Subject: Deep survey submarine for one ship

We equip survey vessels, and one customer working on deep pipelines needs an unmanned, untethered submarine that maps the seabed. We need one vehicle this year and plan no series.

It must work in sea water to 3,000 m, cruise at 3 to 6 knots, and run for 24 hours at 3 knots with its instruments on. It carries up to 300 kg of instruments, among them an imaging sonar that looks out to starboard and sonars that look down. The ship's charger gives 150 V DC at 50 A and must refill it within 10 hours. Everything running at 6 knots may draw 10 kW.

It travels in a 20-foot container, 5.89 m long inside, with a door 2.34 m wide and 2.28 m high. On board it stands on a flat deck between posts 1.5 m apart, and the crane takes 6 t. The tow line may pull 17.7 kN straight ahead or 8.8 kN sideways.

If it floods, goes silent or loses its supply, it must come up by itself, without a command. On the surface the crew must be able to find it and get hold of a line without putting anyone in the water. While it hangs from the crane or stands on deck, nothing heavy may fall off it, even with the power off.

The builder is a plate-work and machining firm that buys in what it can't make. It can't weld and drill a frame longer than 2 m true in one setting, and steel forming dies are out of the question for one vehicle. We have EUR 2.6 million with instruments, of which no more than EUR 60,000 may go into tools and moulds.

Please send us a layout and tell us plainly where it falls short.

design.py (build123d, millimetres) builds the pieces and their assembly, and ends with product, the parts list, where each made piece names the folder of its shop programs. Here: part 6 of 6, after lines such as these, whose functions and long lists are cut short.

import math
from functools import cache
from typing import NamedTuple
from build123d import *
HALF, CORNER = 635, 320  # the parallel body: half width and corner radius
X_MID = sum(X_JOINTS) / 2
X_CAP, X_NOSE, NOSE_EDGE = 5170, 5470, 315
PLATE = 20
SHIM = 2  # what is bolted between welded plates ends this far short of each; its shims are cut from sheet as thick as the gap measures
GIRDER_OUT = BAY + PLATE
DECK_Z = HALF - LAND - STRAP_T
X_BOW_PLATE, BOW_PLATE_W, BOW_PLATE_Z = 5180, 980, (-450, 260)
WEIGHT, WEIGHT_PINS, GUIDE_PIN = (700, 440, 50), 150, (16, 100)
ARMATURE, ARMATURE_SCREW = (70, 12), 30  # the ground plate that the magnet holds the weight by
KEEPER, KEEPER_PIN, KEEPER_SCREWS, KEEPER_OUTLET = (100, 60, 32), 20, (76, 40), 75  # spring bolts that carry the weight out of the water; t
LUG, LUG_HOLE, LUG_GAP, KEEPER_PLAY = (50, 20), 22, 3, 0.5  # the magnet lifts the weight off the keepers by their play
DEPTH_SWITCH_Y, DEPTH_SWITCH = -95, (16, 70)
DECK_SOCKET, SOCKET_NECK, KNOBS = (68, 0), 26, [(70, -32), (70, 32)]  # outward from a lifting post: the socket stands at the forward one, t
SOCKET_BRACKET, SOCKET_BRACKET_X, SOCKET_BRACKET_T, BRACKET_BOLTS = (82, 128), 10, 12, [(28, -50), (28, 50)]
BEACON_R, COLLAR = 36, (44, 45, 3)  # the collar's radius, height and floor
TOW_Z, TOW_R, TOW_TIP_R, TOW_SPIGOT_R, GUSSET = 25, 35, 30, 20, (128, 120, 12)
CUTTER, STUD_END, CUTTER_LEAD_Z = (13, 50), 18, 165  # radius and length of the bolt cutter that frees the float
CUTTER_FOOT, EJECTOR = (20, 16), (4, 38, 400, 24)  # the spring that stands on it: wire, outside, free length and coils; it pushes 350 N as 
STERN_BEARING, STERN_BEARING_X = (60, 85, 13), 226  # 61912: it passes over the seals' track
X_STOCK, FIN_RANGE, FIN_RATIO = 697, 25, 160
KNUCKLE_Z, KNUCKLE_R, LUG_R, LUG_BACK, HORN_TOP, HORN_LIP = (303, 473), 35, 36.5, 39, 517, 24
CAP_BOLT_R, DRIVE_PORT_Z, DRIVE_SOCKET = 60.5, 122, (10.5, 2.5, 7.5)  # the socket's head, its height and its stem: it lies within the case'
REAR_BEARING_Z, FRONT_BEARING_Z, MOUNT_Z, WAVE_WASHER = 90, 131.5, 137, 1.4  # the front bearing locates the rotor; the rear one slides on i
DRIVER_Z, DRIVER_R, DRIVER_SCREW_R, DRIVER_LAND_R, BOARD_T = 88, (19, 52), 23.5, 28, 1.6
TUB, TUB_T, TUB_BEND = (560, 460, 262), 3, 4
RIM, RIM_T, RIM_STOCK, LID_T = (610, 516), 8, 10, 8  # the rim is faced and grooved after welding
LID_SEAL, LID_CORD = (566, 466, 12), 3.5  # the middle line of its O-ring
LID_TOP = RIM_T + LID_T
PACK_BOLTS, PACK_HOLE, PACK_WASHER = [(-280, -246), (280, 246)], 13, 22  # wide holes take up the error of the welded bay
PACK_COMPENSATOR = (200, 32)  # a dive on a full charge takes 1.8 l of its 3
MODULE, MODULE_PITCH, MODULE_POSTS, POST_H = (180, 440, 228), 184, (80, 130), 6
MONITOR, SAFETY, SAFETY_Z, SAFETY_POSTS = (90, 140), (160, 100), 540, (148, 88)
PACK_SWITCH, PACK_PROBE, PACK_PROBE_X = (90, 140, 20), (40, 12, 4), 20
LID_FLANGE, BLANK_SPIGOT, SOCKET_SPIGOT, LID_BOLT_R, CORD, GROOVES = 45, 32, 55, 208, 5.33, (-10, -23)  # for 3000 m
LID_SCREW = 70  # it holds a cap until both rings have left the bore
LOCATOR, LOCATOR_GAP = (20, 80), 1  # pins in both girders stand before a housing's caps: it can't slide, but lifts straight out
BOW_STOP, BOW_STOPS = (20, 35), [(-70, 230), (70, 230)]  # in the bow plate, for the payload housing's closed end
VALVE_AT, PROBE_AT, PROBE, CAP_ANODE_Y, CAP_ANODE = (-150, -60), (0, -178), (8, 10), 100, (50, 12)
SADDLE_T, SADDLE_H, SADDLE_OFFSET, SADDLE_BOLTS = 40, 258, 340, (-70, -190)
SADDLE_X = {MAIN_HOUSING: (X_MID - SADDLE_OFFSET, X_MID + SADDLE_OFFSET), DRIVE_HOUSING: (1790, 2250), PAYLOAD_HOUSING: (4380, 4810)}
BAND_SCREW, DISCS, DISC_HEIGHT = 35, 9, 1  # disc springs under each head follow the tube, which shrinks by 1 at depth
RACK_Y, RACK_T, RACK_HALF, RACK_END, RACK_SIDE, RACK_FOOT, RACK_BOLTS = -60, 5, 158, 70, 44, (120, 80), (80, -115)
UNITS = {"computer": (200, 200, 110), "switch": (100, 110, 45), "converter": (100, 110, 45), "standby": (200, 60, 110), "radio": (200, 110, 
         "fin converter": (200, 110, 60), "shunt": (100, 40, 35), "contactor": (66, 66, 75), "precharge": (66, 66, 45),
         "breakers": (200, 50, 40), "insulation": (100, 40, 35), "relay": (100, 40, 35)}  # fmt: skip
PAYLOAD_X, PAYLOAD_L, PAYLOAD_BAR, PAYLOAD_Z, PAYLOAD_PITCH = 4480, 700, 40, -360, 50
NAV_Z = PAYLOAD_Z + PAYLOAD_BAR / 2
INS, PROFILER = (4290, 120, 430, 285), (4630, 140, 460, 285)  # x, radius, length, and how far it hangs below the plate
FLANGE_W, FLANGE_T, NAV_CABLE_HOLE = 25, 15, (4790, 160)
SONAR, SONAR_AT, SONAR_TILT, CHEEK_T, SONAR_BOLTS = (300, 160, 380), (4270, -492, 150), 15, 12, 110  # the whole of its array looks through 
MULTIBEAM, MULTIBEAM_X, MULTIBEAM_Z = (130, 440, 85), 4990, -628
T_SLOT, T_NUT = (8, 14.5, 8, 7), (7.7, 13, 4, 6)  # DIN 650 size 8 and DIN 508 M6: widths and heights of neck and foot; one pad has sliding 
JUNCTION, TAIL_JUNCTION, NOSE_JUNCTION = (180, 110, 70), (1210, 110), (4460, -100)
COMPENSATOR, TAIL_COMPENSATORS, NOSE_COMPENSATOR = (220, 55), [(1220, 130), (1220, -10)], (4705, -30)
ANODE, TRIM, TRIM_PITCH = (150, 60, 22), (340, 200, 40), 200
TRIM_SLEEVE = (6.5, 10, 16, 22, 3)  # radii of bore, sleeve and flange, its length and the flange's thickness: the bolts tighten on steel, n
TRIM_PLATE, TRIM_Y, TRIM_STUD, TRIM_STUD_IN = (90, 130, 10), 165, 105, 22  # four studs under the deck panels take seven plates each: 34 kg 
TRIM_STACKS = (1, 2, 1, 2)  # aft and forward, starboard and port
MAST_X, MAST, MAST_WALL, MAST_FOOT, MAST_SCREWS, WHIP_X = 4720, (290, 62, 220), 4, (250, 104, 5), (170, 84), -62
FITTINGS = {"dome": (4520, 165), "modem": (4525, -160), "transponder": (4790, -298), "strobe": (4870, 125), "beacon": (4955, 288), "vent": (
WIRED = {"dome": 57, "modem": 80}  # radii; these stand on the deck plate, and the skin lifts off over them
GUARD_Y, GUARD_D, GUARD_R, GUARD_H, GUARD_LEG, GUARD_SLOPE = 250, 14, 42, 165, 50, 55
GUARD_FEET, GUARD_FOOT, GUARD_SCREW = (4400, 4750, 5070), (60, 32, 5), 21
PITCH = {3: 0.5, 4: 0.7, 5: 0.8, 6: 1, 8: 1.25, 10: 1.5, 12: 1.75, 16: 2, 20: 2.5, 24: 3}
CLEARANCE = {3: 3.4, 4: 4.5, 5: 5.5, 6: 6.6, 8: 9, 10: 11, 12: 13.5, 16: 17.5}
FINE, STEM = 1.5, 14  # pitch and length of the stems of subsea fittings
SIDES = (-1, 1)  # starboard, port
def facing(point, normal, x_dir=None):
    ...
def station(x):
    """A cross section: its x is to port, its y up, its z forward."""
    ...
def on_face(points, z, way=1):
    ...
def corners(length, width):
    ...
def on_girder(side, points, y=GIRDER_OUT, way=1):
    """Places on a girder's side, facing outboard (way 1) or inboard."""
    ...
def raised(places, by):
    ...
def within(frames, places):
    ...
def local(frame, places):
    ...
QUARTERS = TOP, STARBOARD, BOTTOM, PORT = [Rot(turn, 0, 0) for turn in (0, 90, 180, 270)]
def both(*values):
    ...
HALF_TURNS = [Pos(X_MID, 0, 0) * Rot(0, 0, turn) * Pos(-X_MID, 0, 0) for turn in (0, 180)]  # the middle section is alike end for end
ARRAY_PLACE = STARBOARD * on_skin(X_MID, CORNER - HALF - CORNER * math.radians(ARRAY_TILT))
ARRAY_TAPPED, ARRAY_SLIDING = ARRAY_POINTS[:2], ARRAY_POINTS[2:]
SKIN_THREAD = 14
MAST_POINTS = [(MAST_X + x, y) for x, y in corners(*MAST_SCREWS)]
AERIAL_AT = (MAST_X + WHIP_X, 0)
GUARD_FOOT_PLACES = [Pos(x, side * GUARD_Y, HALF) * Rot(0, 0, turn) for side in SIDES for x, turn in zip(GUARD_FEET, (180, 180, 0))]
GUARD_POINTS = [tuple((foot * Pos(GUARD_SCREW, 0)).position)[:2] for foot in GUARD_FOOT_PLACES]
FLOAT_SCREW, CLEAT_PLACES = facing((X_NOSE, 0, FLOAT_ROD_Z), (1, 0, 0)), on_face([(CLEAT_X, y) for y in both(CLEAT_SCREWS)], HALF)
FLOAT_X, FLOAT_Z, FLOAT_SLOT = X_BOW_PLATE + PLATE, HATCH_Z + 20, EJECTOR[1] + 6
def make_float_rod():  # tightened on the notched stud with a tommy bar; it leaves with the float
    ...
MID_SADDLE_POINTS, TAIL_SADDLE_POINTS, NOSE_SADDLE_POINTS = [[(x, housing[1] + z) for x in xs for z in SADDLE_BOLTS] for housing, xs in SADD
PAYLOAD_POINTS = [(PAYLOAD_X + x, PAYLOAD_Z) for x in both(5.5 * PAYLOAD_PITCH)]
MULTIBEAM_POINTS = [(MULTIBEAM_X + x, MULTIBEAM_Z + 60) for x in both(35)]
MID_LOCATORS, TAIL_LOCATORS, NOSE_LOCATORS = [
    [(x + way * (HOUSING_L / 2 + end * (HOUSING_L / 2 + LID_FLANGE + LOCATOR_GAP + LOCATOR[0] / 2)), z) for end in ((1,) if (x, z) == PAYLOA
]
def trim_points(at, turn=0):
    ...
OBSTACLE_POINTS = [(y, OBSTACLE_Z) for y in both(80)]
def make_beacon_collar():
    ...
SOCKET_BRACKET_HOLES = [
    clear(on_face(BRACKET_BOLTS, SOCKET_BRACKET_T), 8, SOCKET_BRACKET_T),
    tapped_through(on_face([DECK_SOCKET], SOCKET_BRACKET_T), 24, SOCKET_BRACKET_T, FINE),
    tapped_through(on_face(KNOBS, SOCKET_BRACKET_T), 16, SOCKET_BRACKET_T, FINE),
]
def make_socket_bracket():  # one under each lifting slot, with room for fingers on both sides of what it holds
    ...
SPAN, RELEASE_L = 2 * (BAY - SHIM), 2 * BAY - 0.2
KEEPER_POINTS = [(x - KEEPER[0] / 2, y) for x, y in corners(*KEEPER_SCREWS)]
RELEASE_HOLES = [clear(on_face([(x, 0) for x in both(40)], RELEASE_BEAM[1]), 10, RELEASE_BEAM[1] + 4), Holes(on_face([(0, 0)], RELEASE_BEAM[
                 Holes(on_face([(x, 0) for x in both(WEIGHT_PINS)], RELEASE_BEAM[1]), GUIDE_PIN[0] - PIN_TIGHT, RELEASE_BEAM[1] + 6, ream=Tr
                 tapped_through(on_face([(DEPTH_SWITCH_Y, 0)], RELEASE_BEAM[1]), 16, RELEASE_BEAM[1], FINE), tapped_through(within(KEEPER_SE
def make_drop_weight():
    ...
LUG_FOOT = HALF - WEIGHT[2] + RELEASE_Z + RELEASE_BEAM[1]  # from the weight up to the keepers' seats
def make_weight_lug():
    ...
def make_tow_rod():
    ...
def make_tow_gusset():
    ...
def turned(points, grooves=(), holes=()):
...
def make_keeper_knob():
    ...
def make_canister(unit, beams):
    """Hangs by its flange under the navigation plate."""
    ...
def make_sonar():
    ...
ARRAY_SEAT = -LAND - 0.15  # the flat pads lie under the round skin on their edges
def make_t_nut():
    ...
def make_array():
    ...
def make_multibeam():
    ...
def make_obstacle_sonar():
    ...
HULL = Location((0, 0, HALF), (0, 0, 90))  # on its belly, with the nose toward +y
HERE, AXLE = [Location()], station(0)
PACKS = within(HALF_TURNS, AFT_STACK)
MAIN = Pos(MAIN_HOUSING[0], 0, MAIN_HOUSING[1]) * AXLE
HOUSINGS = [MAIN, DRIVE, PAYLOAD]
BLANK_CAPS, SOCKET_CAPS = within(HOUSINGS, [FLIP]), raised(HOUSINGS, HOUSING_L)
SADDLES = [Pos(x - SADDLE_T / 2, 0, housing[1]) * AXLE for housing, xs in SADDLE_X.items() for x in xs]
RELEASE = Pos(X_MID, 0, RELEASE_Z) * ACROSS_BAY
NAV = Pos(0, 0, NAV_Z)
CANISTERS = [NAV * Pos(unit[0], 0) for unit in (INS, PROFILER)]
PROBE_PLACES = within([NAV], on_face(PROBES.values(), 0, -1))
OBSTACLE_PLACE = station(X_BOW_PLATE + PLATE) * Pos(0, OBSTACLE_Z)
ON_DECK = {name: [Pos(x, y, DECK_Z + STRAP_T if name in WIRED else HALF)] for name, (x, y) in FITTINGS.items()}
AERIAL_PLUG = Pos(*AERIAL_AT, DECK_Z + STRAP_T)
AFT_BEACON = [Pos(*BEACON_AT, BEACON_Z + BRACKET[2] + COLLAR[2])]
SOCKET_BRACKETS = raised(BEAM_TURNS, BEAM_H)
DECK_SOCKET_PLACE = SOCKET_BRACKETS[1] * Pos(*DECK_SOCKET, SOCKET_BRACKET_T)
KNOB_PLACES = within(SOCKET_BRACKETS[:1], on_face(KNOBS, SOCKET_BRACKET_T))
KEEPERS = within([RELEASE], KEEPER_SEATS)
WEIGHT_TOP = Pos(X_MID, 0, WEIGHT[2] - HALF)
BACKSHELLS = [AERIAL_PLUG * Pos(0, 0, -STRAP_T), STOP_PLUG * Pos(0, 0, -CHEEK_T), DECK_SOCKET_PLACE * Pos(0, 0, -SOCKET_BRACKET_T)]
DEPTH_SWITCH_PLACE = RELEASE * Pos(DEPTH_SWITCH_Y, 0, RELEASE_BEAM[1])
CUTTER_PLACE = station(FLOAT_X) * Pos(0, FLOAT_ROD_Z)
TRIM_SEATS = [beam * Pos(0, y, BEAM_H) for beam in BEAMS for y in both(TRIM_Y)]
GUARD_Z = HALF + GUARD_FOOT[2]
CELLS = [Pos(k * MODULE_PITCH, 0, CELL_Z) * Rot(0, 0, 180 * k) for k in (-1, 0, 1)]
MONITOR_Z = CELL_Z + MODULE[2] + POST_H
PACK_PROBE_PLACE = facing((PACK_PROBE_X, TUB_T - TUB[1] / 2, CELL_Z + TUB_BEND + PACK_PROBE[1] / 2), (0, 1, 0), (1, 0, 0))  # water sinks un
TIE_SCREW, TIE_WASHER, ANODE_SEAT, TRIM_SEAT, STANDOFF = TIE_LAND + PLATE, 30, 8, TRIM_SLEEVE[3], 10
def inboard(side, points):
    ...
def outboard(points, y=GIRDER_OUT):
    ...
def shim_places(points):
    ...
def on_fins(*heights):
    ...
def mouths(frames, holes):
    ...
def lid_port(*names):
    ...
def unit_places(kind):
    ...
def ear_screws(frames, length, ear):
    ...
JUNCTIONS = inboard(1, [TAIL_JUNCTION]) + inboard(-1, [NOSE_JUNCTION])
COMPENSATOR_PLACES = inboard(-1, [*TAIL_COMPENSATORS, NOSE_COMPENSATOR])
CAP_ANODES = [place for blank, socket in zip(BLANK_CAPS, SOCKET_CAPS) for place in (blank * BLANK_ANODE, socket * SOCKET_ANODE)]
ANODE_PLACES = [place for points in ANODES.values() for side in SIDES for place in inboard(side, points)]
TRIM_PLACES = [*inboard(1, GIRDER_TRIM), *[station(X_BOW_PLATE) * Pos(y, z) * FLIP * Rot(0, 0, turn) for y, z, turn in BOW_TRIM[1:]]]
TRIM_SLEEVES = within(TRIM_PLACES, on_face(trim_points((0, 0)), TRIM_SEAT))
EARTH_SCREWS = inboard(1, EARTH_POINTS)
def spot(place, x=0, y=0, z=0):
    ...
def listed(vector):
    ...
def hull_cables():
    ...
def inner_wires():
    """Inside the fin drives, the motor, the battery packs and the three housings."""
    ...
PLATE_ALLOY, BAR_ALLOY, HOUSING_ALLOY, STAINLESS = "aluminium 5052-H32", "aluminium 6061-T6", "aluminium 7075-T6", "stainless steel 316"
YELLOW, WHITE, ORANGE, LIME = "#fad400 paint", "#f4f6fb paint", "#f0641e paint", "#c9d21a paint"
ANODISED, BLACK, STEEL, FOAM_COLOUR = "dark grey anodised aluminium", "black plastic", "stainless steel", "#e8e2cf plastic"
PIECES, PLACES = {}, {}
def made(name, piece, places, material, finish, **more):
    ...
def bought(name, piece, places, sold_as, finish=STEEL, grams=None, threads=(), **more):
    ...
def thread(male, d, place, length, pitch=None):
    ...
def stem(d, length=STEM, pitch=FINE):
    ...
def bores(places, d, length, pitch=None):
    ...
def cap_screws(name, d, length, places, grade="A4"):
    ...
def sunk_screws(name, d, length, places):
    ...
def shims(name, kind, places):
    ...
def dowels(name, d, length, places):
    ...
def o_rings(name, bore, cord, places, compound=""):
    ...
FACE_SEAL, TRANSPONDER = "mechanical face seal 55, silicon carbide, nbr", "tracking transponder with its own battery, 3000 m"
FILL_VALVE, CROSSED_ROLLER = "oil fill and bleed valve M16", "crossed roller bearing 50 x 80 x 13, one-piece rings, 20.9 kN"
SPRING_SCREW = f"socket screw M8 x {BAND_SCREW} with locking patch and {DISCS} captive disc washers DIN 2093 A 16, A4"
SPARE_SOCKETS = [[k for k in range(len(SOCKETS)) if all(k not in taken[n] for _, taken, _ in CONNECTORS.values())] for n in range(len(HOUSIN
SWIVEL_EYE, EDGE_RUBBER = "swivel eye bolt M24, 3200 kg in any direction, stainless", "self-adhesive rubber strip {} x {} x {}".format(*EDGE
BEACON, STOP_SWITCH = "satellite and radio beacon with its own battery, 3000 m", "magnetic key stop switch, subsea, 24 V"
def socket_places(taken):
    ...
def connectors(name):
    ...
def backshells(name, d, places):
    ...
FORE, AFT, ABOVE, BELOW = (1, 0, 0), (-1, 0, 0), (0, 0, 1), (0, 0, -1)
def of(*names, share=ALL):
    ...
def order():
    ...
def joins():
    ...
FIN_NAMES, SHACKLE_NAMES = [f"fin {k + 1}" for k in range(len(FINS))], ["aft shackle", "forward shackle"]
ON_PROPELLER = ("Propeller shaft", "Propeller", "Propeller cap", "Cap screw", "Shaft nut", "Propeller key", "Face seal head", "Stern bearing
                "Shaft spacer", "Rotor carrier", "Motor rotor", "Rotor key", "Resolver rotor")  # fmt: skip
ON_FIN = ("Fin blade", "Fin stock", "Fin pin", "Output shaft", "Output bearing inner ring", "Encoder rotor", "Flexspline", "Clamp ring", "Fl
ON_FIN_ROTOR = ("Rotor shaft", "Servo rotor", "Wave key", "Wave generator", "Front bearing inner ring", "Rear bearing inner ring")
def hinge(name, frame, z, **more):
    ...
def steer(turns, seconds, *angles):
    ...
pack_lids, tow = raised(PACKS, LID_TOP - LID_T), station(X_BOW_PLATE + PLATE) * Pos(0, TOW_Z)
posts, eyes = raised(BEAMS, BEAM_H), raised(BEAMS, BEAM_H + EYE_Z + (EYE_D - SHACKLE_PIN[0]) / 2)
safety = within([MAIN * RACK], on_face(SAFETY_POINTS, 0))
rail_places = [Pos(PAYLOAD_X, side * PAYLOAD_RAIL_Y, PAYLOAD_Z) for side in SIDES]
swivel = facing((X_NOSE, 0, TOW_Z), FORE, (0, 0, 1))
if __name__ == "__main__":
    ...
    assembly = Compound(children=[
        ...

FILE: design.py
        *made("Driver board", make_driver_board(), on_fins(DRIVER_Z), "FR4", "#1d6b3a plastic"),  # Driver board
        *cap_screws("Driver screw", 3, 8, raised(mouths(FINS, DRIVE_CAP_HOLES[1]), BOARD_T)),  # Driver screw
        *bought("Fin drive socket", make_drive_socket(), within(FINS, [DRIVE_PORT]), "flush subsea socket M16 with an oil way, 6 poles, 48 V 10 A", grams=15, threads=stem(16, DRIVE_SOCKET[2]) + bores([Pos(0, 0, DRIVE_SOCKET[1])], PLUG_NUT[0], PLUG_NUT[1] + 1, 1)),  # Fin drive socket
        *bought("Fin drive plug", make_elbow(*PLUG_NUT), within(FINS, [DRIVE_PLUG]), "keyed subsea elbow plug with locking nut M12, for an oil-filled hose, 6 poles, 48 V 10 A", "black rubber", 55, stem(*PLUG_NUT, 1)),  # Fin drive plug
        # batteries
        *made("Battery tub", make_battery_tub(), PACKS, STAINLESS, STEEL),  # Battery tub
        *made("Battery end", make_battery_end(), within(PACKS, [station(x) for x in (-TUB[0] / 2, TUB[0] / 2 - TUB_T)]), STAINLESS, STEEL),  # Battery end
        *made("Battery rim", make_battery_rim(), PACKS, STAINLESS, STEEL),  # Battery rim
        *bought("Battery seal", make_battery_seal(), raised(PACKS, RIM_T - LID_GROOVE[1] / 2), f"nitrile O-ring, cord {LID_CORD}, {seal_line().wire().length:.0f} round", "black rubber", 24, material="rubber NBR"),  # Battery seal
        *made("Battery lid", make_battery_lid(), pack_lids, STAINLESS, STEEL),  # Battery lid
        *cap_screws("Battery lid screw", 6, 16, mouths(pack_lids, LID_HOLES[0])),  # Battery lid screw
        *bought("Pack bolt", make_cap_screw(8, 35, PACK_WASHER), within(PACKS, on_face(PACK_BOLTS, LID_TOP)), f"socket screw M8 x 35 with captive washer {PACK_WASHER}, A4", grams=28, threads=stem(8, 35, PITCH[8])),  # Pack bolt
        *bought("Cell module", make_cell_module(), within(PACKS, CELLS), "pressure-tolerant lithium-ion battery module 50 V 95 Ah, with protection, fuse and thermistor", "#3a6ea5 plastic", 41000, bores(on_face(corners(*MODULE_POSTS), MODULE[2] + POST_H), 3, POST_H)),  # Cell module
        *made("Monitor board", make_monitor_board(), raised(PACKS, MONITOR_Z), "FR4", "#1d6b3a plastic"),  # Monitor board
        *cap_screws("Monitor screw", 3, 6, within(PACKS, on_face(corners(*MODULE_POSTS), MONITOR_Z + BOARD_T))),  # Monitor screw
        *bought("Pack switch", make_pack_switch(), within(PACKS, [Pos(MODULE_PITCH, 0, MONITOR_Z)]), "potted solid-state battery switch 200 V 40 A, two-way, with fuse and precharge, control 24 V", BLACK, 450),  # Pack switch
        *cap_screws("Pack switch screw", 3, 25, within(PACKS, within([Pos(MODULE_PITCH, 0)], on_face(corners(*MODULE_POSTS), MONITOR_Z + PACK_SWITCH[2])))),  # Pack switch screw
        *bought("Pack leak probe", make_pack_probe(), within(PACKS, [PACK_PROBE_PLACE]), "flat water probe with end resistor, for oil", BLACK, 4, material="epoxy"),  # Pack leak probe
        *bought("Battery plug", make_elbow(24, LID_T), lid_port("plug"), "subsea elbow connector M24, 6 poles, 600 V 50 A", "black rubber", 160, stem(24, LID_T)),  # Battery plug
        *bought("Pack compensator", make_pod(16, [(PACK_COMPENSATOR[0], 0), (PACK_COMPENSATOR[0], PACK_COMPENSATOR[1] - 5), (PACK_COMPENSATOR[0] - 8, PACK_COMPENSATOR[1])], LID_T), lid_port("compensator"), "diaphragm pressure compensator 3 l, M16", BLACK, 2600, stem(16, LID_T)),  # Pack compensator
        *bought("Fill plug", make_fill_valve(LID_T), lid_port("fill", "bleed"), FILL_VALVE, grams=50, threads=stem(16, LID_T)),  # Fill plug
        *bought("Burst disc", make_pod(24, [(38, 0), (38, 8), (30, 12)], LID_T), lid_port("burst"), "burst disc 76, 0.3 bar, M24", grams=380, threads=stem(24, LID_T)),  # Burst disc
        # pressure housings
        *made("Saddle", make_saddle(), SADDLES, "acetal (POM)", "white plastic"),  # Saddle
        *shims("Saddle shim", "saddle", shim_places([(x, housing[1] + sum(SADDLE_BOLTS) / 2) for housing, xs in SADDLE_X.items() for x in xs])),  # Saddle shim
        *sunk_screws("Saddle screw", 10, 45, outboard(MID_SADDLE_POINTS) + outboard(TAIL_SADDLE_POINTS) + outboard(NOSE_SADDLE_POINTS)),  # Saddle screw
        *made("Housing band", make_housing_band(), SADDLES, STAINLESS, "dark grey paint"),  # Housing band
        *bought("Band screw", make_spring_screw(), raised(mouths(SADDLES, BAND_HOLES[0]), DISCS * DISC_HEIGHT), SPRING_SCREW, grams=28, threads=[thread(True, 8, Pos(0, 0, -DISCS * DISC_HEIGHT), BAND_SCREW - DISCS * DISC_HEIGHT)]),  # Band screw
        *made("Pressure tube", make_pressure_tube(), HOUSINGS, HOUSING_ALLOY, ANODISED),  # Pressure tube
        *made("Blank cap", make_blank_cap(), BLANK_CAPS, HOUSING_ALLOY, ANODISED),  # Blank cap
        *made("Socket cap", make_socket_cap(), SOCKET_CAPS, HOUSING_ALLOY, ANODISED),  # Socket cap
        *o_rings("Housing seal", 372, CORD, [cap * Pos(0, 0, z) for caps in zip(BLANK_CAPS, SOCKET_CAPS) for cap in caps for z in reversed(GROOVES)], "NBR 90 Shore A"),  # Housing seal
        *cap_screws("Housing screw", 8, LID_SCREW, [place for caps in zip(BLANK_CAPS, SOCKET_CAPS) for place in mouths(caps, END_CAP_HOLES[0])]),  # Housing screw
        *connectors("Power plug"),  # Power plug
        *connectors("Phase plug"),  # Phase plug
        *connectors("Charge plug"),  # Charge plug
        *connectors("Pack plug"),  # Pack plug
        *connectors("Branch plug"),  # Branch plug
        *connectors("Link plug"),  # Link plug
        *connectors("Data plug"),  # Data plug
        *connectors("Resolver plug"),  # Resolver plug
        *connectors("Coil plug"),  # Coil plug
        *connectors("Coaxial plug"),  # Coaxial plug
        *bought("Blanking plug", make_pod(24, [(16, 0), (16, 10)]), socket_places(SPARE_SOCKETS), "subsea blanking plug M24 with O-ring, 600 bar", "titanium", 65, stem(24)),  # Blanking plug
        *bought("Relief valve", make_pod(16, [(14, 0), (14, 10), (11, 10), (11, 24)]), within(SOCKET_CAPS, on_face([VALVE_AT], LID_FLANGE)), "subsea relief valve M16 with vacuum port and hand vent, opens at 0.3 bar, for 600 bar outside", "titanium", 60, stem(16)),  # Relief valve
        *bought("Leak probe", make_pod(6, [(PROBE[0], 0), PROBE], 9), within(SOCKET_CAPS, on_face([PROBE_AT], -SOCKET_SPIGOT, -1)), "water probe with end resistor, M6 stud", BLACK, 6, stem(6, 9, PITCH[6])),  # Leak probe
        *bought("Cap anode", make_cap_anode(), CAP_ANODES, "zinc disc anode 100, 0.6 kg, bolt-on", "zinc", 600),  # Cap anode
        *sunk_screws("Cap anode screw", 10, 30, raised(CAP_ANODES, CAP_ANODE[1])),  # Cap anode screw
        *bought("Locating pin", make_stud(*LOCATOR, 10), [place for side in SIDES for place in on_girder(side, MID_LOCATORS + TAIL_LOCATORS + NOSE_LOCATORS, GIRDER_OUT - LOCATOR[1], -1)], "ISO4026 M{}x{} A4".format(*LOCATOR)),  # Locating pin
        *bought("Bow stop", make_stud(*BOW_STOP, 10), within([station(X_BOW_PLATE)], on_face(BOW_STOPS, PLATE)), "ISO4026 M{}x{} A4".format(*BOW_STOP)),  # Bow stop
        *cap_screws("Earth screw", 8, 16, EARTH_SCREWS),  # Earth screw
        *made("Rack", make_rack(), within(HOUSINGS, [RACK]), PLATE_ALLOY, "aluminium"),  # Rack
        *cap_screws("Rack screw", 8, 16, within(SOCKET_CAPS, on_face(RACK_POINTS, -SOCKET_SPIGOT - RACK_T, -1))),  # Rack screw
        *bought("Computer", make_unit("computer"), unit_places("computer"), "fanless vehicle computer with CAN and Ethernet, 24 V 60 W", "dark grey paint", 4200),  # Computer
        *bought("Network switch", make_unit("switch"), unit_places("switch"), "Ethernet switch, 8 ports, 24 V 6 W", "dark grey paint", 500),  # Network switch
        *bought("Converter", make_unit("converter"), unit_places("converter"), "DC converter 150 V (110 to 200 V) to 48 V and 24 V, 1000 W, fused", "aluminium", 1100),  # Converter
        *bought("Standby supply", make_unit("standby"), unit_places("standby"), "DC standby supply 24 V 10 A, two inputs, remote on loop, with a LiFePO4 battery of 5 Ah, its protection and thermistor", "#3a6ea5 plastic", 1700),  # Standby supply
        *bought("Radio", make_unit("radio"), unit_places("radio"), "GNSS receiver with satellite and UHF modems on one aerial port, Ethernet, 24 V 15 W", "dark grey paint", 900),  # Radio
        *bought("Fin converter", make_unit("fin converter"), unit_places("fin converter"), "DC converter 150 V (110 to 200 V) to 48 V, 2000 W, fused", "aluminium", 2100),  # Fin converter
        *bought("Fin breakers", make_unit("breakers"), unit_places("breakers"), "electronic circuit breaker, 4 channels, 48 V 10 A each, current-limiting, with CAN", "dark grey paint", 350),  # Fin breakers
        *bought("Insulation monitor", make_unit("insulation"), unit_places("insulation"), "insulation monitor for unearthed DC to 300 V, with CAN, 24 V 2 W", "dark grey paint", 150),  # Insulation monitor
        *bought("Cutter relay", make_unit("relay"), unit_places("relay"), "fused relay module 24 V 10 A, arming and firing contacts in series, two serial inputs", "dark grey paint", 150),  # Cutter relay
        *bought("Shunt regulator", make_unit("shunt"), unit_places("shunt"), "shunt regulator with braking resistor, 54 V 100 W", "aluminium", 250),  # Shunt regulator
        *bought("Precharge relay", make_unit("precharge"), unit_places("precharge"), "precharge relay 450 V 10 A with a resistor of 47 ohm 50 W, coil 24 V", BLACK, 250),  # Precharge relay
        *bought("Motor controller", make_unit("controller"), unit_places("controller"), "servo controller 150 V (110 to 200 V) 100 A, resolver input, CAN, safe torque off, with its own fan", "dark grey paint", 7500),  # Motor controller
        *bought("Contactor", make_unit("contactor"), unit_places("contactor"), "sealed DC contactor 450 V 150 A with fuse and mirror contact, coil 24 V", BLACK, 600),  # Contactor
        *cap_screws("Unit screw", 5, 12, [place for kind, size in UNITS.items() for place in ear_screws(unit_places(kind), size[0], UNIT_EAR)]),  # Unit screw
        *bought("Standoff", make_standoff(), safety, "hexagon standoff M3 x 10, brass", "brass", 2, stem(3, 6, PITCH[3]) + bores([Pos(0, 0, STANDOFF)], 3, 7)),  # Standoff
        *made("Safety board", make_safety_board(), [MAIN * RACK * Pos(0, -SAFETY_Z, STANDOFF)], "FR4", "#1d6b3a plastic"),  # Safety board
        *cap_screws("Safety board screw", 3, 6, raised(safety, STANDOFF + BOARD_T)),  # Safety board screw
        *made("Socket bracket", make_socket_bracket(), SOCKET_BRACKETS, PLATE_ALLOY, ANODISED),  # Socket bracket
        *cap_screws("Socket bracket screw", 8, 30, mouths(SOCKET_BRACKETS, SOCKET_BRACKET_HOLES[0])),  # Socket bracket screw
        *bought("Deck socket", make_plug(24, length=SOCKET_BRACKET_T + STEM, neck=SOCKET_NECK), [DECK_SOCKET_PLACE], "subsea bulkhead connector M24, 2 poles and leading earth, 600 V 50 A, and 8 signal contacts, with keyed shorting plug", "black rubber", 290, stem(24, SOCKET_BRACKET_T + STEM)),  # Deck socket
        *backshells("Socket backshell", 24, BACKSHELLS[2:]),  # Socket backshell
        *backshells("Backshell", 16, BACKSHELLS[:2]),  # Backshell
        *bought("Junction box", make_junction_box(), JUNCTIONS, "oil-filled junction box with 10 glands, acetal", BLACK, 1900),  # Junction box
        *bought("Compensator", make_compensator(), COMPENSATOR_PLACES, "spring-loaded pressure compensator 1.2 l, 0.5 bar", BLACK, 2800),  # Compensator
        *cap_screws("Box screw", 8, 25, ear_screws(JUNCTIONS, JUNCTION[0], BOX_EAR) + ear_screws(COMPENSATOR_PLACES, COMPENSATOR[0], BOX_EAR)),  # Box screw

        # weights and anodes
        *bought("Release magnet", make_release_magnet(), [RELEASE], "subsea holding electromagnet 140, 7 kN while it is fed, 24 V 24 W", "zinc steel", 5400, bores(on_face([(x, 0) for x in both(40)], 0), 10, 20)),  # Release magnet
        *cap_screws("Magnet screw", 10, 35, mouths([RELEASE], RELEASE_HOLES[0])),  # Magnet screw
        *bought("Depth switch", make_pod(16, [(DEPTH_SWITCH[0], 0), DEPTH_SWITCH]), [DEPTH_SWITCH_PLACE], "subsea pressure switch M16, normally closed, opens over 330 bar, for 600 bar, 24 V 3 A, with 2 signal cores led through to two side leads", "titanium", 220, stem(16)),  # Depth switch
        *dowels("Guide pin", *GUIDE_PIN, raised(mouths([RELEASE], RELEASE_HOLES[2]), -GUIDE_PIN[1])),  # Guide pin
        *made("Drop weight", make_drop_weight(), [Pos(X_MID, 0, -HALF)], "mild steel S235", YELLOW),  # Drop weight
        *made("Weight lug", make_weight_lug(), within(KEEPERS, [facing((LUG_GAP, 0, -LUG_FOOT), FORE, (0, 1, 0))]), "mild steel S235", YELLOW),  # Weight lug
        *bought("Armature", make_armature(), [WEIGHT_TOP], "armature plate 140 x 12 for a holding magnet, ground and nickel-plated", "nickel", 1420, material="mild steel S235"),  # Armature
        *sunk_screws("Armature screw", 12, ARMATURE_SCREW, raised([WEIGHT_TOP], ARMATURE[1])),  # Armature screw
        *bought("Keeper", make_keeper(), KEEPERS, "spring bolt 20 for a pull cable, 20 kN in shear, with a potted switch that closes when the bolt is out, 3000 m, stainless", grams=1250),  # Keeper
        *cap_screws("Keeper screw", 8, 50, within(KEEPERS, on_face(KEEPER_POINTS, KEEPER[2]))),  # Keeper screw
        *bought("Keeper knob", make_keeper_knob(), KNOB_PLACES, "pull knob M16 with a twist lock, for a sheathed cable, stainless", grams=240, threads=stem(16, KNOB_STEM)),  # Keeper knob
        *bought("Trim weight", make_block(TRIM, trim_points((0, 0)), 2 * TRIM_SLEEVE[1] + 0.5, 2 * TRIM_SLEEVE[2] + 2, TRIM_SEAT), TRIM_PLACES, "coated lead trim weight 30 kg", "dark grey paint", 30000),  # Trim weight
        *bought("Trim sleeve", make_limiter(*TRIM_SLEEVE), TRIM_SLEEVES, "flanged compression limiter for M12, 20 x 22, A4", grams=48),  # Trim sleeve
        *cap_screws("Trim bolt", 12, 45, raised(TRIM_SLEEVES, TRIM_SLEEVE[4])),  # Trim bolt
        *bought("Trim stud", make_stud(12, TRIM_STUD), raised(TRIM_SEATS, TRIM_STUD - TRIM_STUD_IN), f"ROD M12x{TRIM_STUD} A4"),  # Trim stud
        *bought("Trim plate", make_trim_plate(), [seat * Pos(0, 0, k * TRIM_PLATE[2]) for seat, count in zip(TRIM_SEATS, TRIM_STACKS) for k in range(count)], "coated lead trim plate 1.3 kg", "dark grey paint", 1300),  # Trim plate
        *bought("Trim nut", make_flange_nut(), [seat * Pos(0, 0, count * TRIM_PLATE[2]) for seat, count in zip(TRIM_SEATS, TRIM_STACKS)], "flange nut DIN6923 M12, A4", grams=22, threads=bores([Pos(0, 0, 12)], 12, 12)),  # Trim nut
        *bought("Anode", make_block(ANODE, [(0, 0)], CLEARANCE[10], 20, ANODE_SEAT), ANODE_PLACES, "zinc anode 1.3 kg, bolt-on", "zinc", 1300),  # Anode
        *cap_screws("Anode screw", 10, 25, raised(ANODE_PLACES, ANODE_SEAT)),  # Anode screw
        # payload
        *made("Payload rail", make_payload_rail(), rail_places, BAR_ALLOY, ANODISED),  # Payload rail
        *shims("Rail shim", "rail", shim_places([(PAYLOAD_X, PAYLOAD_Z)])),  # Rail shim
        *cap_screws("Payload rail bolt", 10, 60, [place for side in SIDES for place in raised(inboard(side, PAYLOAD_POINTS), SHIM + PAYLOAD_BAR)]),  # Payload rail bolt
        *made("Navigation plate", make_navigation_plate(), [NAV], PLATE_ALLOY, ANODISED),  # Navigation plate
        *cap_screws("Navigation plate bolt", 10, 55, on_face(NAV_BOLTS, NAV_Z - PAYLOAD_BAR, -1)),  # Navigation plate bolt
        *bought("Inertial unit", make_canister(INS, True), CANISTERS[:1], "inertial navigation unit with Doppler log, titanium, 3000 m, 24 V 30 W", "titanium", 38000),  # Inertial unit
        *bought("Sub-bottom profiler", make_canister(PROFILER, False), CANISTERS[1:], "chirp sub-bottom profiler, 3000 m, 48 V 150 W", "#1c1e22 plastic", 58000),  # Sub-bottom profiler
        *cap_screws("Canister screw", 8, 30, on_face(flange_points(INS) + flange_points(PROFILER), NAV_Z - FLANGE_T, -1)),  # Canister screw
        *bought("Depth sensor", make_pod(16, [(20, 0), (20, 110), (12, 120)]), PROBE_PLACES[:1], "quartz depth sensor 400 bar, 24 V", "titanium", 600, stem(16)),  # Depth sensor
        *bought("Water sensor", make_pod(16, [(28, 0), (28, 180), (14, 190), (14, 250)]), PROBE_PLACES[1:], "conductivity and temperature sensor, 3000 m, 24 V", "titanium", 1500, stem(16)),  # Water sensor
        *bought("Imaging sonar", make_sonar(), [SONAR_PLACE], "3D imaging sonar head, 375 kHz, 3000 m, 24 V 100 W", "#1c1e22 plastic", 22000, bores([facing((s * SONAR[0] / 2, 0, z), (s, 0, 0)) for s in SIDES for z in both(SONAR_BOLTS)], 10, 24)),  # Imaging sonar
        *shims("Sonar shim", "sonar", [SONAR_PLACE * facing((s * SONAR[0] / 2, 0, 0), (s, 0, 0), (0, 1, 0)) for s in SIDES]),  # Sonar shim
        *sunk_screws("Sonar screw", 10, 35, SONAR_SCREWS),  # Sonar screw
        *bought("Multibeam sounder", make_multibeam(), [Pos(MULTIBEAM_X, 0, MULTIBEAM_Z)], "multibeam echo sounder head, 400 kHz, 3000 m, 24 V 60 W", "#1c1e22 plastic", 20000, bores(local(Pos(MULTIBEAM_X, 0, MULTIBEAM_Z), outboard(MULTIBEAM_POINTS, SPAN / 2)), 10, 26)),  # Multibeam sounder
        *shims("Multibeam shim", "multibeam", shim_places([(MULTIBEAM_X, MULTIBEAM_POINTS[0][1])])),  # Multibeam shim
        *sunk_screws("Multibeam screw", 10, 45, outboard(MULTIBEAM_POINTS)),  # Multibeam screw
        *bought("Side-scan array", make_array(), within(HALF_TURNS, [ARRAY_PLACE]), "side-scan sonar array with its transceiver, Ethernet, 3000 m, 24 V 20 W", "#3c3f3c plastic", 4500, bores(on_face(ARRAY_TAPPED, ARRAY_SEAT), 6, SKIN_THREAD)),  # Side-scan array
        *bought("Array nut", make_t_nut(), within(within(HALF_TURNS, [ARRAY_PLACE]), on_face(ARRAY_SLIDING, ARRAY_SEAT - T_SLOT[2])), "T-slot nut DIN 508 M6 x 8, A4", grams=9, threads=bores([Pos(0, 0, T_NUT[2])], 6, sum(T_NUT[2:]))),  # Array nut
        *bought("Obstacle sonar", make_obstacle_sonar(), [OBSTACLE_PLACE], "forward-looking sonar, 3000 m, 24 V 20 W", "#1c1e22 plastic", 6000, bores(on_face([(y, 0) for y, _ in OBSTACLE_POINTS], 0, -1), 8, 18)),  # Obstacle sonar
        *cap_screws("Obstacle sonar screw", 8, 35, within([station(X_BOW_PLATE)], on_face(OBSTACLE_POINTS, 0, -1))),  # Obstacle sonar screw
        # towing and recovery
        *made("Tow rod", make_tow_rod(), [tow], BAR_ALLOY, YELLOW),  # Tow rod
        *made("Tow gusset", make_tow_gusset(), [Pos(FLOAT_X, 0, TOW_Z) * Rot(turn - 90, 0, 0) * Pos(0, TOW_R, -GUSSET[2] / 2) for turn in both(45)], PLATE_ALLOY, YELLOW),  # Tow gusset
        *bought("Tow bolt", make_tow_bolt(), [swivel], SWIVEL_EYE, grams=550, threads=stem(24, EYE_THREAD, PITCH[24])),  # Tow bolt
        *bought("Tow eye", make_tow_eye(), [swivel], SWIVEL_EYE, grams=880),  # Tow eye
        # heated, the cutter's sleeve grows and parts the stud at its notch; the spring then throws the float forward out of its slot
        *bought("Bolt cutter", make_bolt_cutter(), [CUTTER_PLACE], "subsea shape-memory bolt cutter for M10, 24 V 100 W", "titanium", 180),  # Bolt cutter
        *bought("Notched stud", make_notched_stud(), [CUTTER_PLACE], "notched stud M10 x 86 for a bolt cutter, titanium", "titanium", 29, [thread(True, 10, TOP, STUD_END), thread(True, 10, Pos(0, 0, CUTTER[1] + STUD_END), STUD_END - 2)]),  # Notched stud
        *made("Float rod", make_float_rod(), raised([CUTTER_PLACE], CUTTER[1]), BAR_ALLOY, ANODISED),  # Float rod
        *bought("Ejector spring", make_ejector_spring(), raised([CUTTER_PLACE], CUTTER_FOOT[1]), "compression spring, wire {}, outside {}, free length {}, {} coils, ground ends, stainless 316".format(*EJECTOR), grams=275),  # Ejector spring
        *bought("Float screw", make_button_screw(10, 25), [FLOAT_SCREW], "ISO7380 M10x25 A4"),  # Float screw
        # deck
        *bought("Aerial plug", make_plug(16, length=WIRED_STEM), [AERIAL_PLUG], "subsea coaxial bulkhead connector M16 with its plug, 50 ohm", "black rubber", 100, stem(16, WIRED_STEM)),  # Aerial plug
        *bought("Deck plug", make_deck_plug(), [Pos(*FITTINGS[name], DECK_Z) for name in WIRED], "keyed subsea plug with locking sleeve M16, 6 poles, 24 V", "black rubber", 35, bores([TOP], 16, STEM + 1, FINE)),  # Deck plug
        *made("Mast", make_mast(), [Pos(MAST_X, 0, HALF)], "PA12", LIME),  # Mast
        *bought("Whip aerial", make_pod(7.9, [(9, 0), (9, 22), (4, 30), (3, 90)], 20), [Pos(*AERIAL_AT, HALF + MAST[2])], "satellite and radio aerial, subsea", "white plastic", 90),  # Whip aerial
        *bought("Positioning dome", make_pod(16, [(WIRED["dome"], 0), (WIRED["dome"], 96), (52, 114), (38, 126), (18, 129)], WIRED_STEM), ON_DECK["dome"], "acoustic positioning transducer, 3000 m", "#23282a plastic", 2400, stem(16, WIRED_STEM)),  # Positioning dome
        *bought("Acoustic modem", make_modem(), ON_DECK["modem"], "acoustic modem in its guard, 3000 m, 24 V", "#55595c plastic", 3200, stem(16, WIRED_STEM)),  # Acoustic modem
        *bought("Strobe", make_strobe(), ON_DECK["strobe"], "xenon strobe with its own battery, in its guard", "#6c7074 plastic", 900, stem(16)),  # Strobe
        *bought("Transponder", make_pod(16, [(38, 0), (38, 112)]), ON_DECK["transponder"], TRANSPONDER, "#f0c000 plastic", 1300, stem(16)),  # Transponder
        *bought("Transponder head", turned([(0, 112), (34, 112), (34, 168), (26, 180), (0, 180)]), ON_DECK["transponder"], TRANSPONDER, "black rubber", 400),  # Transponder head
        *bought("Radio beacon", make_pod(16, [(13, 0), (13, 30), (7, 36), (7, 180)]), ON_DECK["beacon"], "VHF locating beacon with its own battery", "#30343c plastic", 200, stem(16)),  # Radio beacon
        *bought("Vent", make_pod(16, [(15, 0), (15, 80), (10, 90)]), ON_DECK["vent"], "deck air vent M16", grams=250, threads=stem(16)),  # Vent
        *made("Beacon collar", make_beacon_collar(), raised(AFT_BEACON, -COLLAR[2]), "acetal (POM)", "white plastic"),  # Beacon collar
        *bought("Aft beacon", make_pod(16, [(BEACON_R, 0), (BEACON_R, 210)]), AFT_BEACON, BEACON, grams=3400, threads=stem(16)),  # Aft beacon
        *bought("Aft beacon cap", turned([(0, 210), (46, 210), (52, 216), (52, 232), (44, 240), (0, 240)]), AFT_BEACON, BEACON, BLACK, 350),  # Aft beacon cap
        *made("Guard rail", make_guard_rail(), [Pos(0, side * GUARD_Y, GUARD_Z) for side in SIDES], STAINLESS, STEEL),  # Guard rail
        *made("Guard bar", make_guard_bar(), [facing((x, -GUARD_BAR_L / 2, GUARD_Z + z), (0, 1, 0)) for x, z in GUARD_BARS], STAINLESS, STEEL),  # Guard bar
        *made("Guard post", make_guard_post(), [Pos(GUARD_FEET[1], side * GUARD_Y, GUARD_Z) for side in SIDES], STAINLESS, STEEL),  # Guard post
        *made("Guard foot", make_guard_foot(), GUARD_FOOT_PLACES, STAINLESS, STEEL),  # Guard foot
        *cap_screws("Deck screw", 6, 20, on_face(MAST_POINTS + GUARD_POINTS, GUARD_Z)),  # Deck screw
    ])  # fmt: skip

    product = {
        "name": "Echo Ranger autonomous underwater vehicle",
        "yearly": 1,
        "pieces": PIECES,
        "bodies": {
            "hull": of("Middle girder"),
            "propeller": of(*ON_PROPELLER),
            **{name: of(*ON_FIN, share=(k, 4)) for k, name in enumerate(FIN_NAMES)},
            **{f"{name} rotor": of(*ON_FIN_ROTOR, share=(k, 4)) for k, name in enumerate(FIN_NAMES)},
            **{name: of("Shackle", "Shackle pin", share=(k, 2)) for k, name in enumerate(SHACKLE_NAMES)},
            "tow eye": of("Tow eye"),
        },
        "joins": joins(),
        "joints": [
            hinge("propeller", AXLE, STERN_BEARING_X),
            *[hinge(name, fin, sum(KNUCKLE_Z) / 2, range=[-FIN_RANGE, FIN_RANGE]) for name, fin in zip(FIN_NAMES, FINS)],
            *[hinge(f"{name} rotor", fin, FRONT_BEARING_Z) for name, fin in zip(FIN_NAMES, FINS)],
            *[hinge(name, eye * Rot(90, 0, 0), 0, slack=True) for name, eye in zip(SHACKLE_NAMES, eyes)],
            hinge("tow eye", swivel, sum(SWIVEL_RING) / 2, slack=True),
        ],
        "couples": [{"follows": f"{name} rotor", "drive": name, "ratio": -FIN_RATIO, "between": of("Wave generator", "Flexspline", share=(k, 4)), "unit": True} for k, name in enumerate(FIN_NAMES)],
        "drives": [
            {"joint": "propeller", "by": of("Motor stator", "Motor rotor"), "rated": 250, "peak": 350, "speed": 2160},
            *[{"joint": name, "by": of("Servo stator", "Servo rotor", share=(k, 4)), "rated": 130, "peak": 140, "speed": 30} for k, name in enumerate(FIN_NAMES)],
        ],
        "tools": [{"on": "Navigation plate-1", "at": listed(spot(HULL * NAV, PAYLOAD_X)), "payload_kg": 300}],
        "balances": True,  # it swims: trimmed level, and 0.4 per cent light
        # Supply: four packs of three 50 V modules in series, 150 V (176 V when full) and 57 kWh, 40 A each. Each has its own switch, which precharges, and all four meet on one bus in the main housing.
        # Earth: the 150 V floats. Tubs and frame are bolted together, a strap bonds each housing to it, and the deck socket's leading pole takes it to the charger's protective earth.
        # The insulation monitor watches both poles against it: under 75 kohm it is reported, and under 15 kohm the safety board opens the charge contactor and the packs' switches.
        # On and off: the deck socket. Empty, it leaves both standby supplies off and the packs' switches open, so that no 150 V is outside a pack.
        # Its shorting plug switches the vehicle on and closes the stop loop. The charger's plug switches it on, brings 24 V for flat batteries and frees the charge contactor (50 A), but leaves the stop loop open.
        # On the ship's deck a converter stands between the charger and this plug: it steps up and down, to 176 V and 50 A at most.
        # 150 V, 140 A: drive contactor and tail cable to the drive housing's contactor, which closes after its precharge; servo controller (100 A peak) and motor cable; the resolver comes back on its own cable.
        # 48 V, 41 A: the fins' converter, whose shunt takes what they give back, through a breaker of 10 A for each fin and its own pair to the tail junction box;
        # then a hose with CAN to each fin's driver board (8 A peak), its motor and its ring encoder.
        # 24 V, 7 A: the main converter through its standby supply to computer, switch, insulation monitor and safety board, which feeds the monitor boards, the three contactor coils, the precharge relay and the weight's magnet.
        # 150 V, 4 A: fused nose cable with Ethernet to the payload housing's converter. Its 48 V and 24 V feed the payload computer, the imaging sonar, the multibeam, both side-scan arrays and the nose junction box,
        # for the inertial unit with both probes, the profiler, obstacle sonar and dome. Strobe, transponder and beacons have their own batteries.
        # 24 V, 6 A: the payload housing's standby supply, which outlasts the packs, to the radio, the modem and the cutter relay. Either of the two arms and fires that relay, which feeds the float's bolt cutter (4.2 A).
        # The aerial's coaxial cable goes to the radio.
        # Stop: pulling the key off the stop switch drops the safety board's drive relays: both drive contactors open, and safe torque off acts. Their mirror contacts are read back. The weight stays on.
        # Abort: on a leak (a probe in each housing and pack) or a silent computer the safety board opens the packs' switches and the magnet's relay; its watchdog drops that relay and the drives' too.
        # The weight hangs on only while current flows, so it also falls if the main housing floods, the supply fails or the lead is cut, or when the depth switch in that lead opens at 3300 m.
        # The keepers carry it on deck and under the crane: their knobs are pulled and locked out as the slings come off, and let go as they go on.
        # Their switches lie in series on the coil cable's signal cores: the safety board lets the propeller start only once both bolts are out.
        "cables": hull_cables() + inner_wires(),
        "order": order(),
        "show": [steer(1, 1, 0, 0, 0, 0), steer(2, 1, 1, 1, -1, -1), steer(4, 2, -1, -1, 1, 1), steer(6, 2, 1, -1, -1, 1), steer(7, 1, 0, 0, 0, 0)],
        "spec": {
            "grams": 5_300_000,
            "volts": 150,
            "watts": 10_000,
            "ip": 68,  # the hull floods; its housings, drives and packs are tight to 3000 m
            "loads": [
                *[{"on": post, "newtons": 26_000, "way": [0, 0, 1]} for post in of("Lifting post")],
                {"on": "Tow eye-1", "newtons": 17_700, "way": [0, 1, 0]},
                {"on": "Tow rod-1", "newtons": 8_800, "way": [1, 0, 0], "at": listed(spot(HULL, X_NOSE, 0, TOW_Z))},
                {"on": "Tow eye-1", "newtons": 8_800, "way": [1, 0, 0], "at": listed(spot(HULL * swivel, z=EYE_CROWN - 10))},
                *[{"on": keeper, "newtons": 4_400, "way": [0, 0, -1]} for keeper in of("Keeper")],  # the weight with a metre of water on it, at 2 g
                {"joint": "propeller", "newton_metres": 250},
                {"joint": FIN_NAMES[0], "newton_metres": 140},
            ],
        },
    }
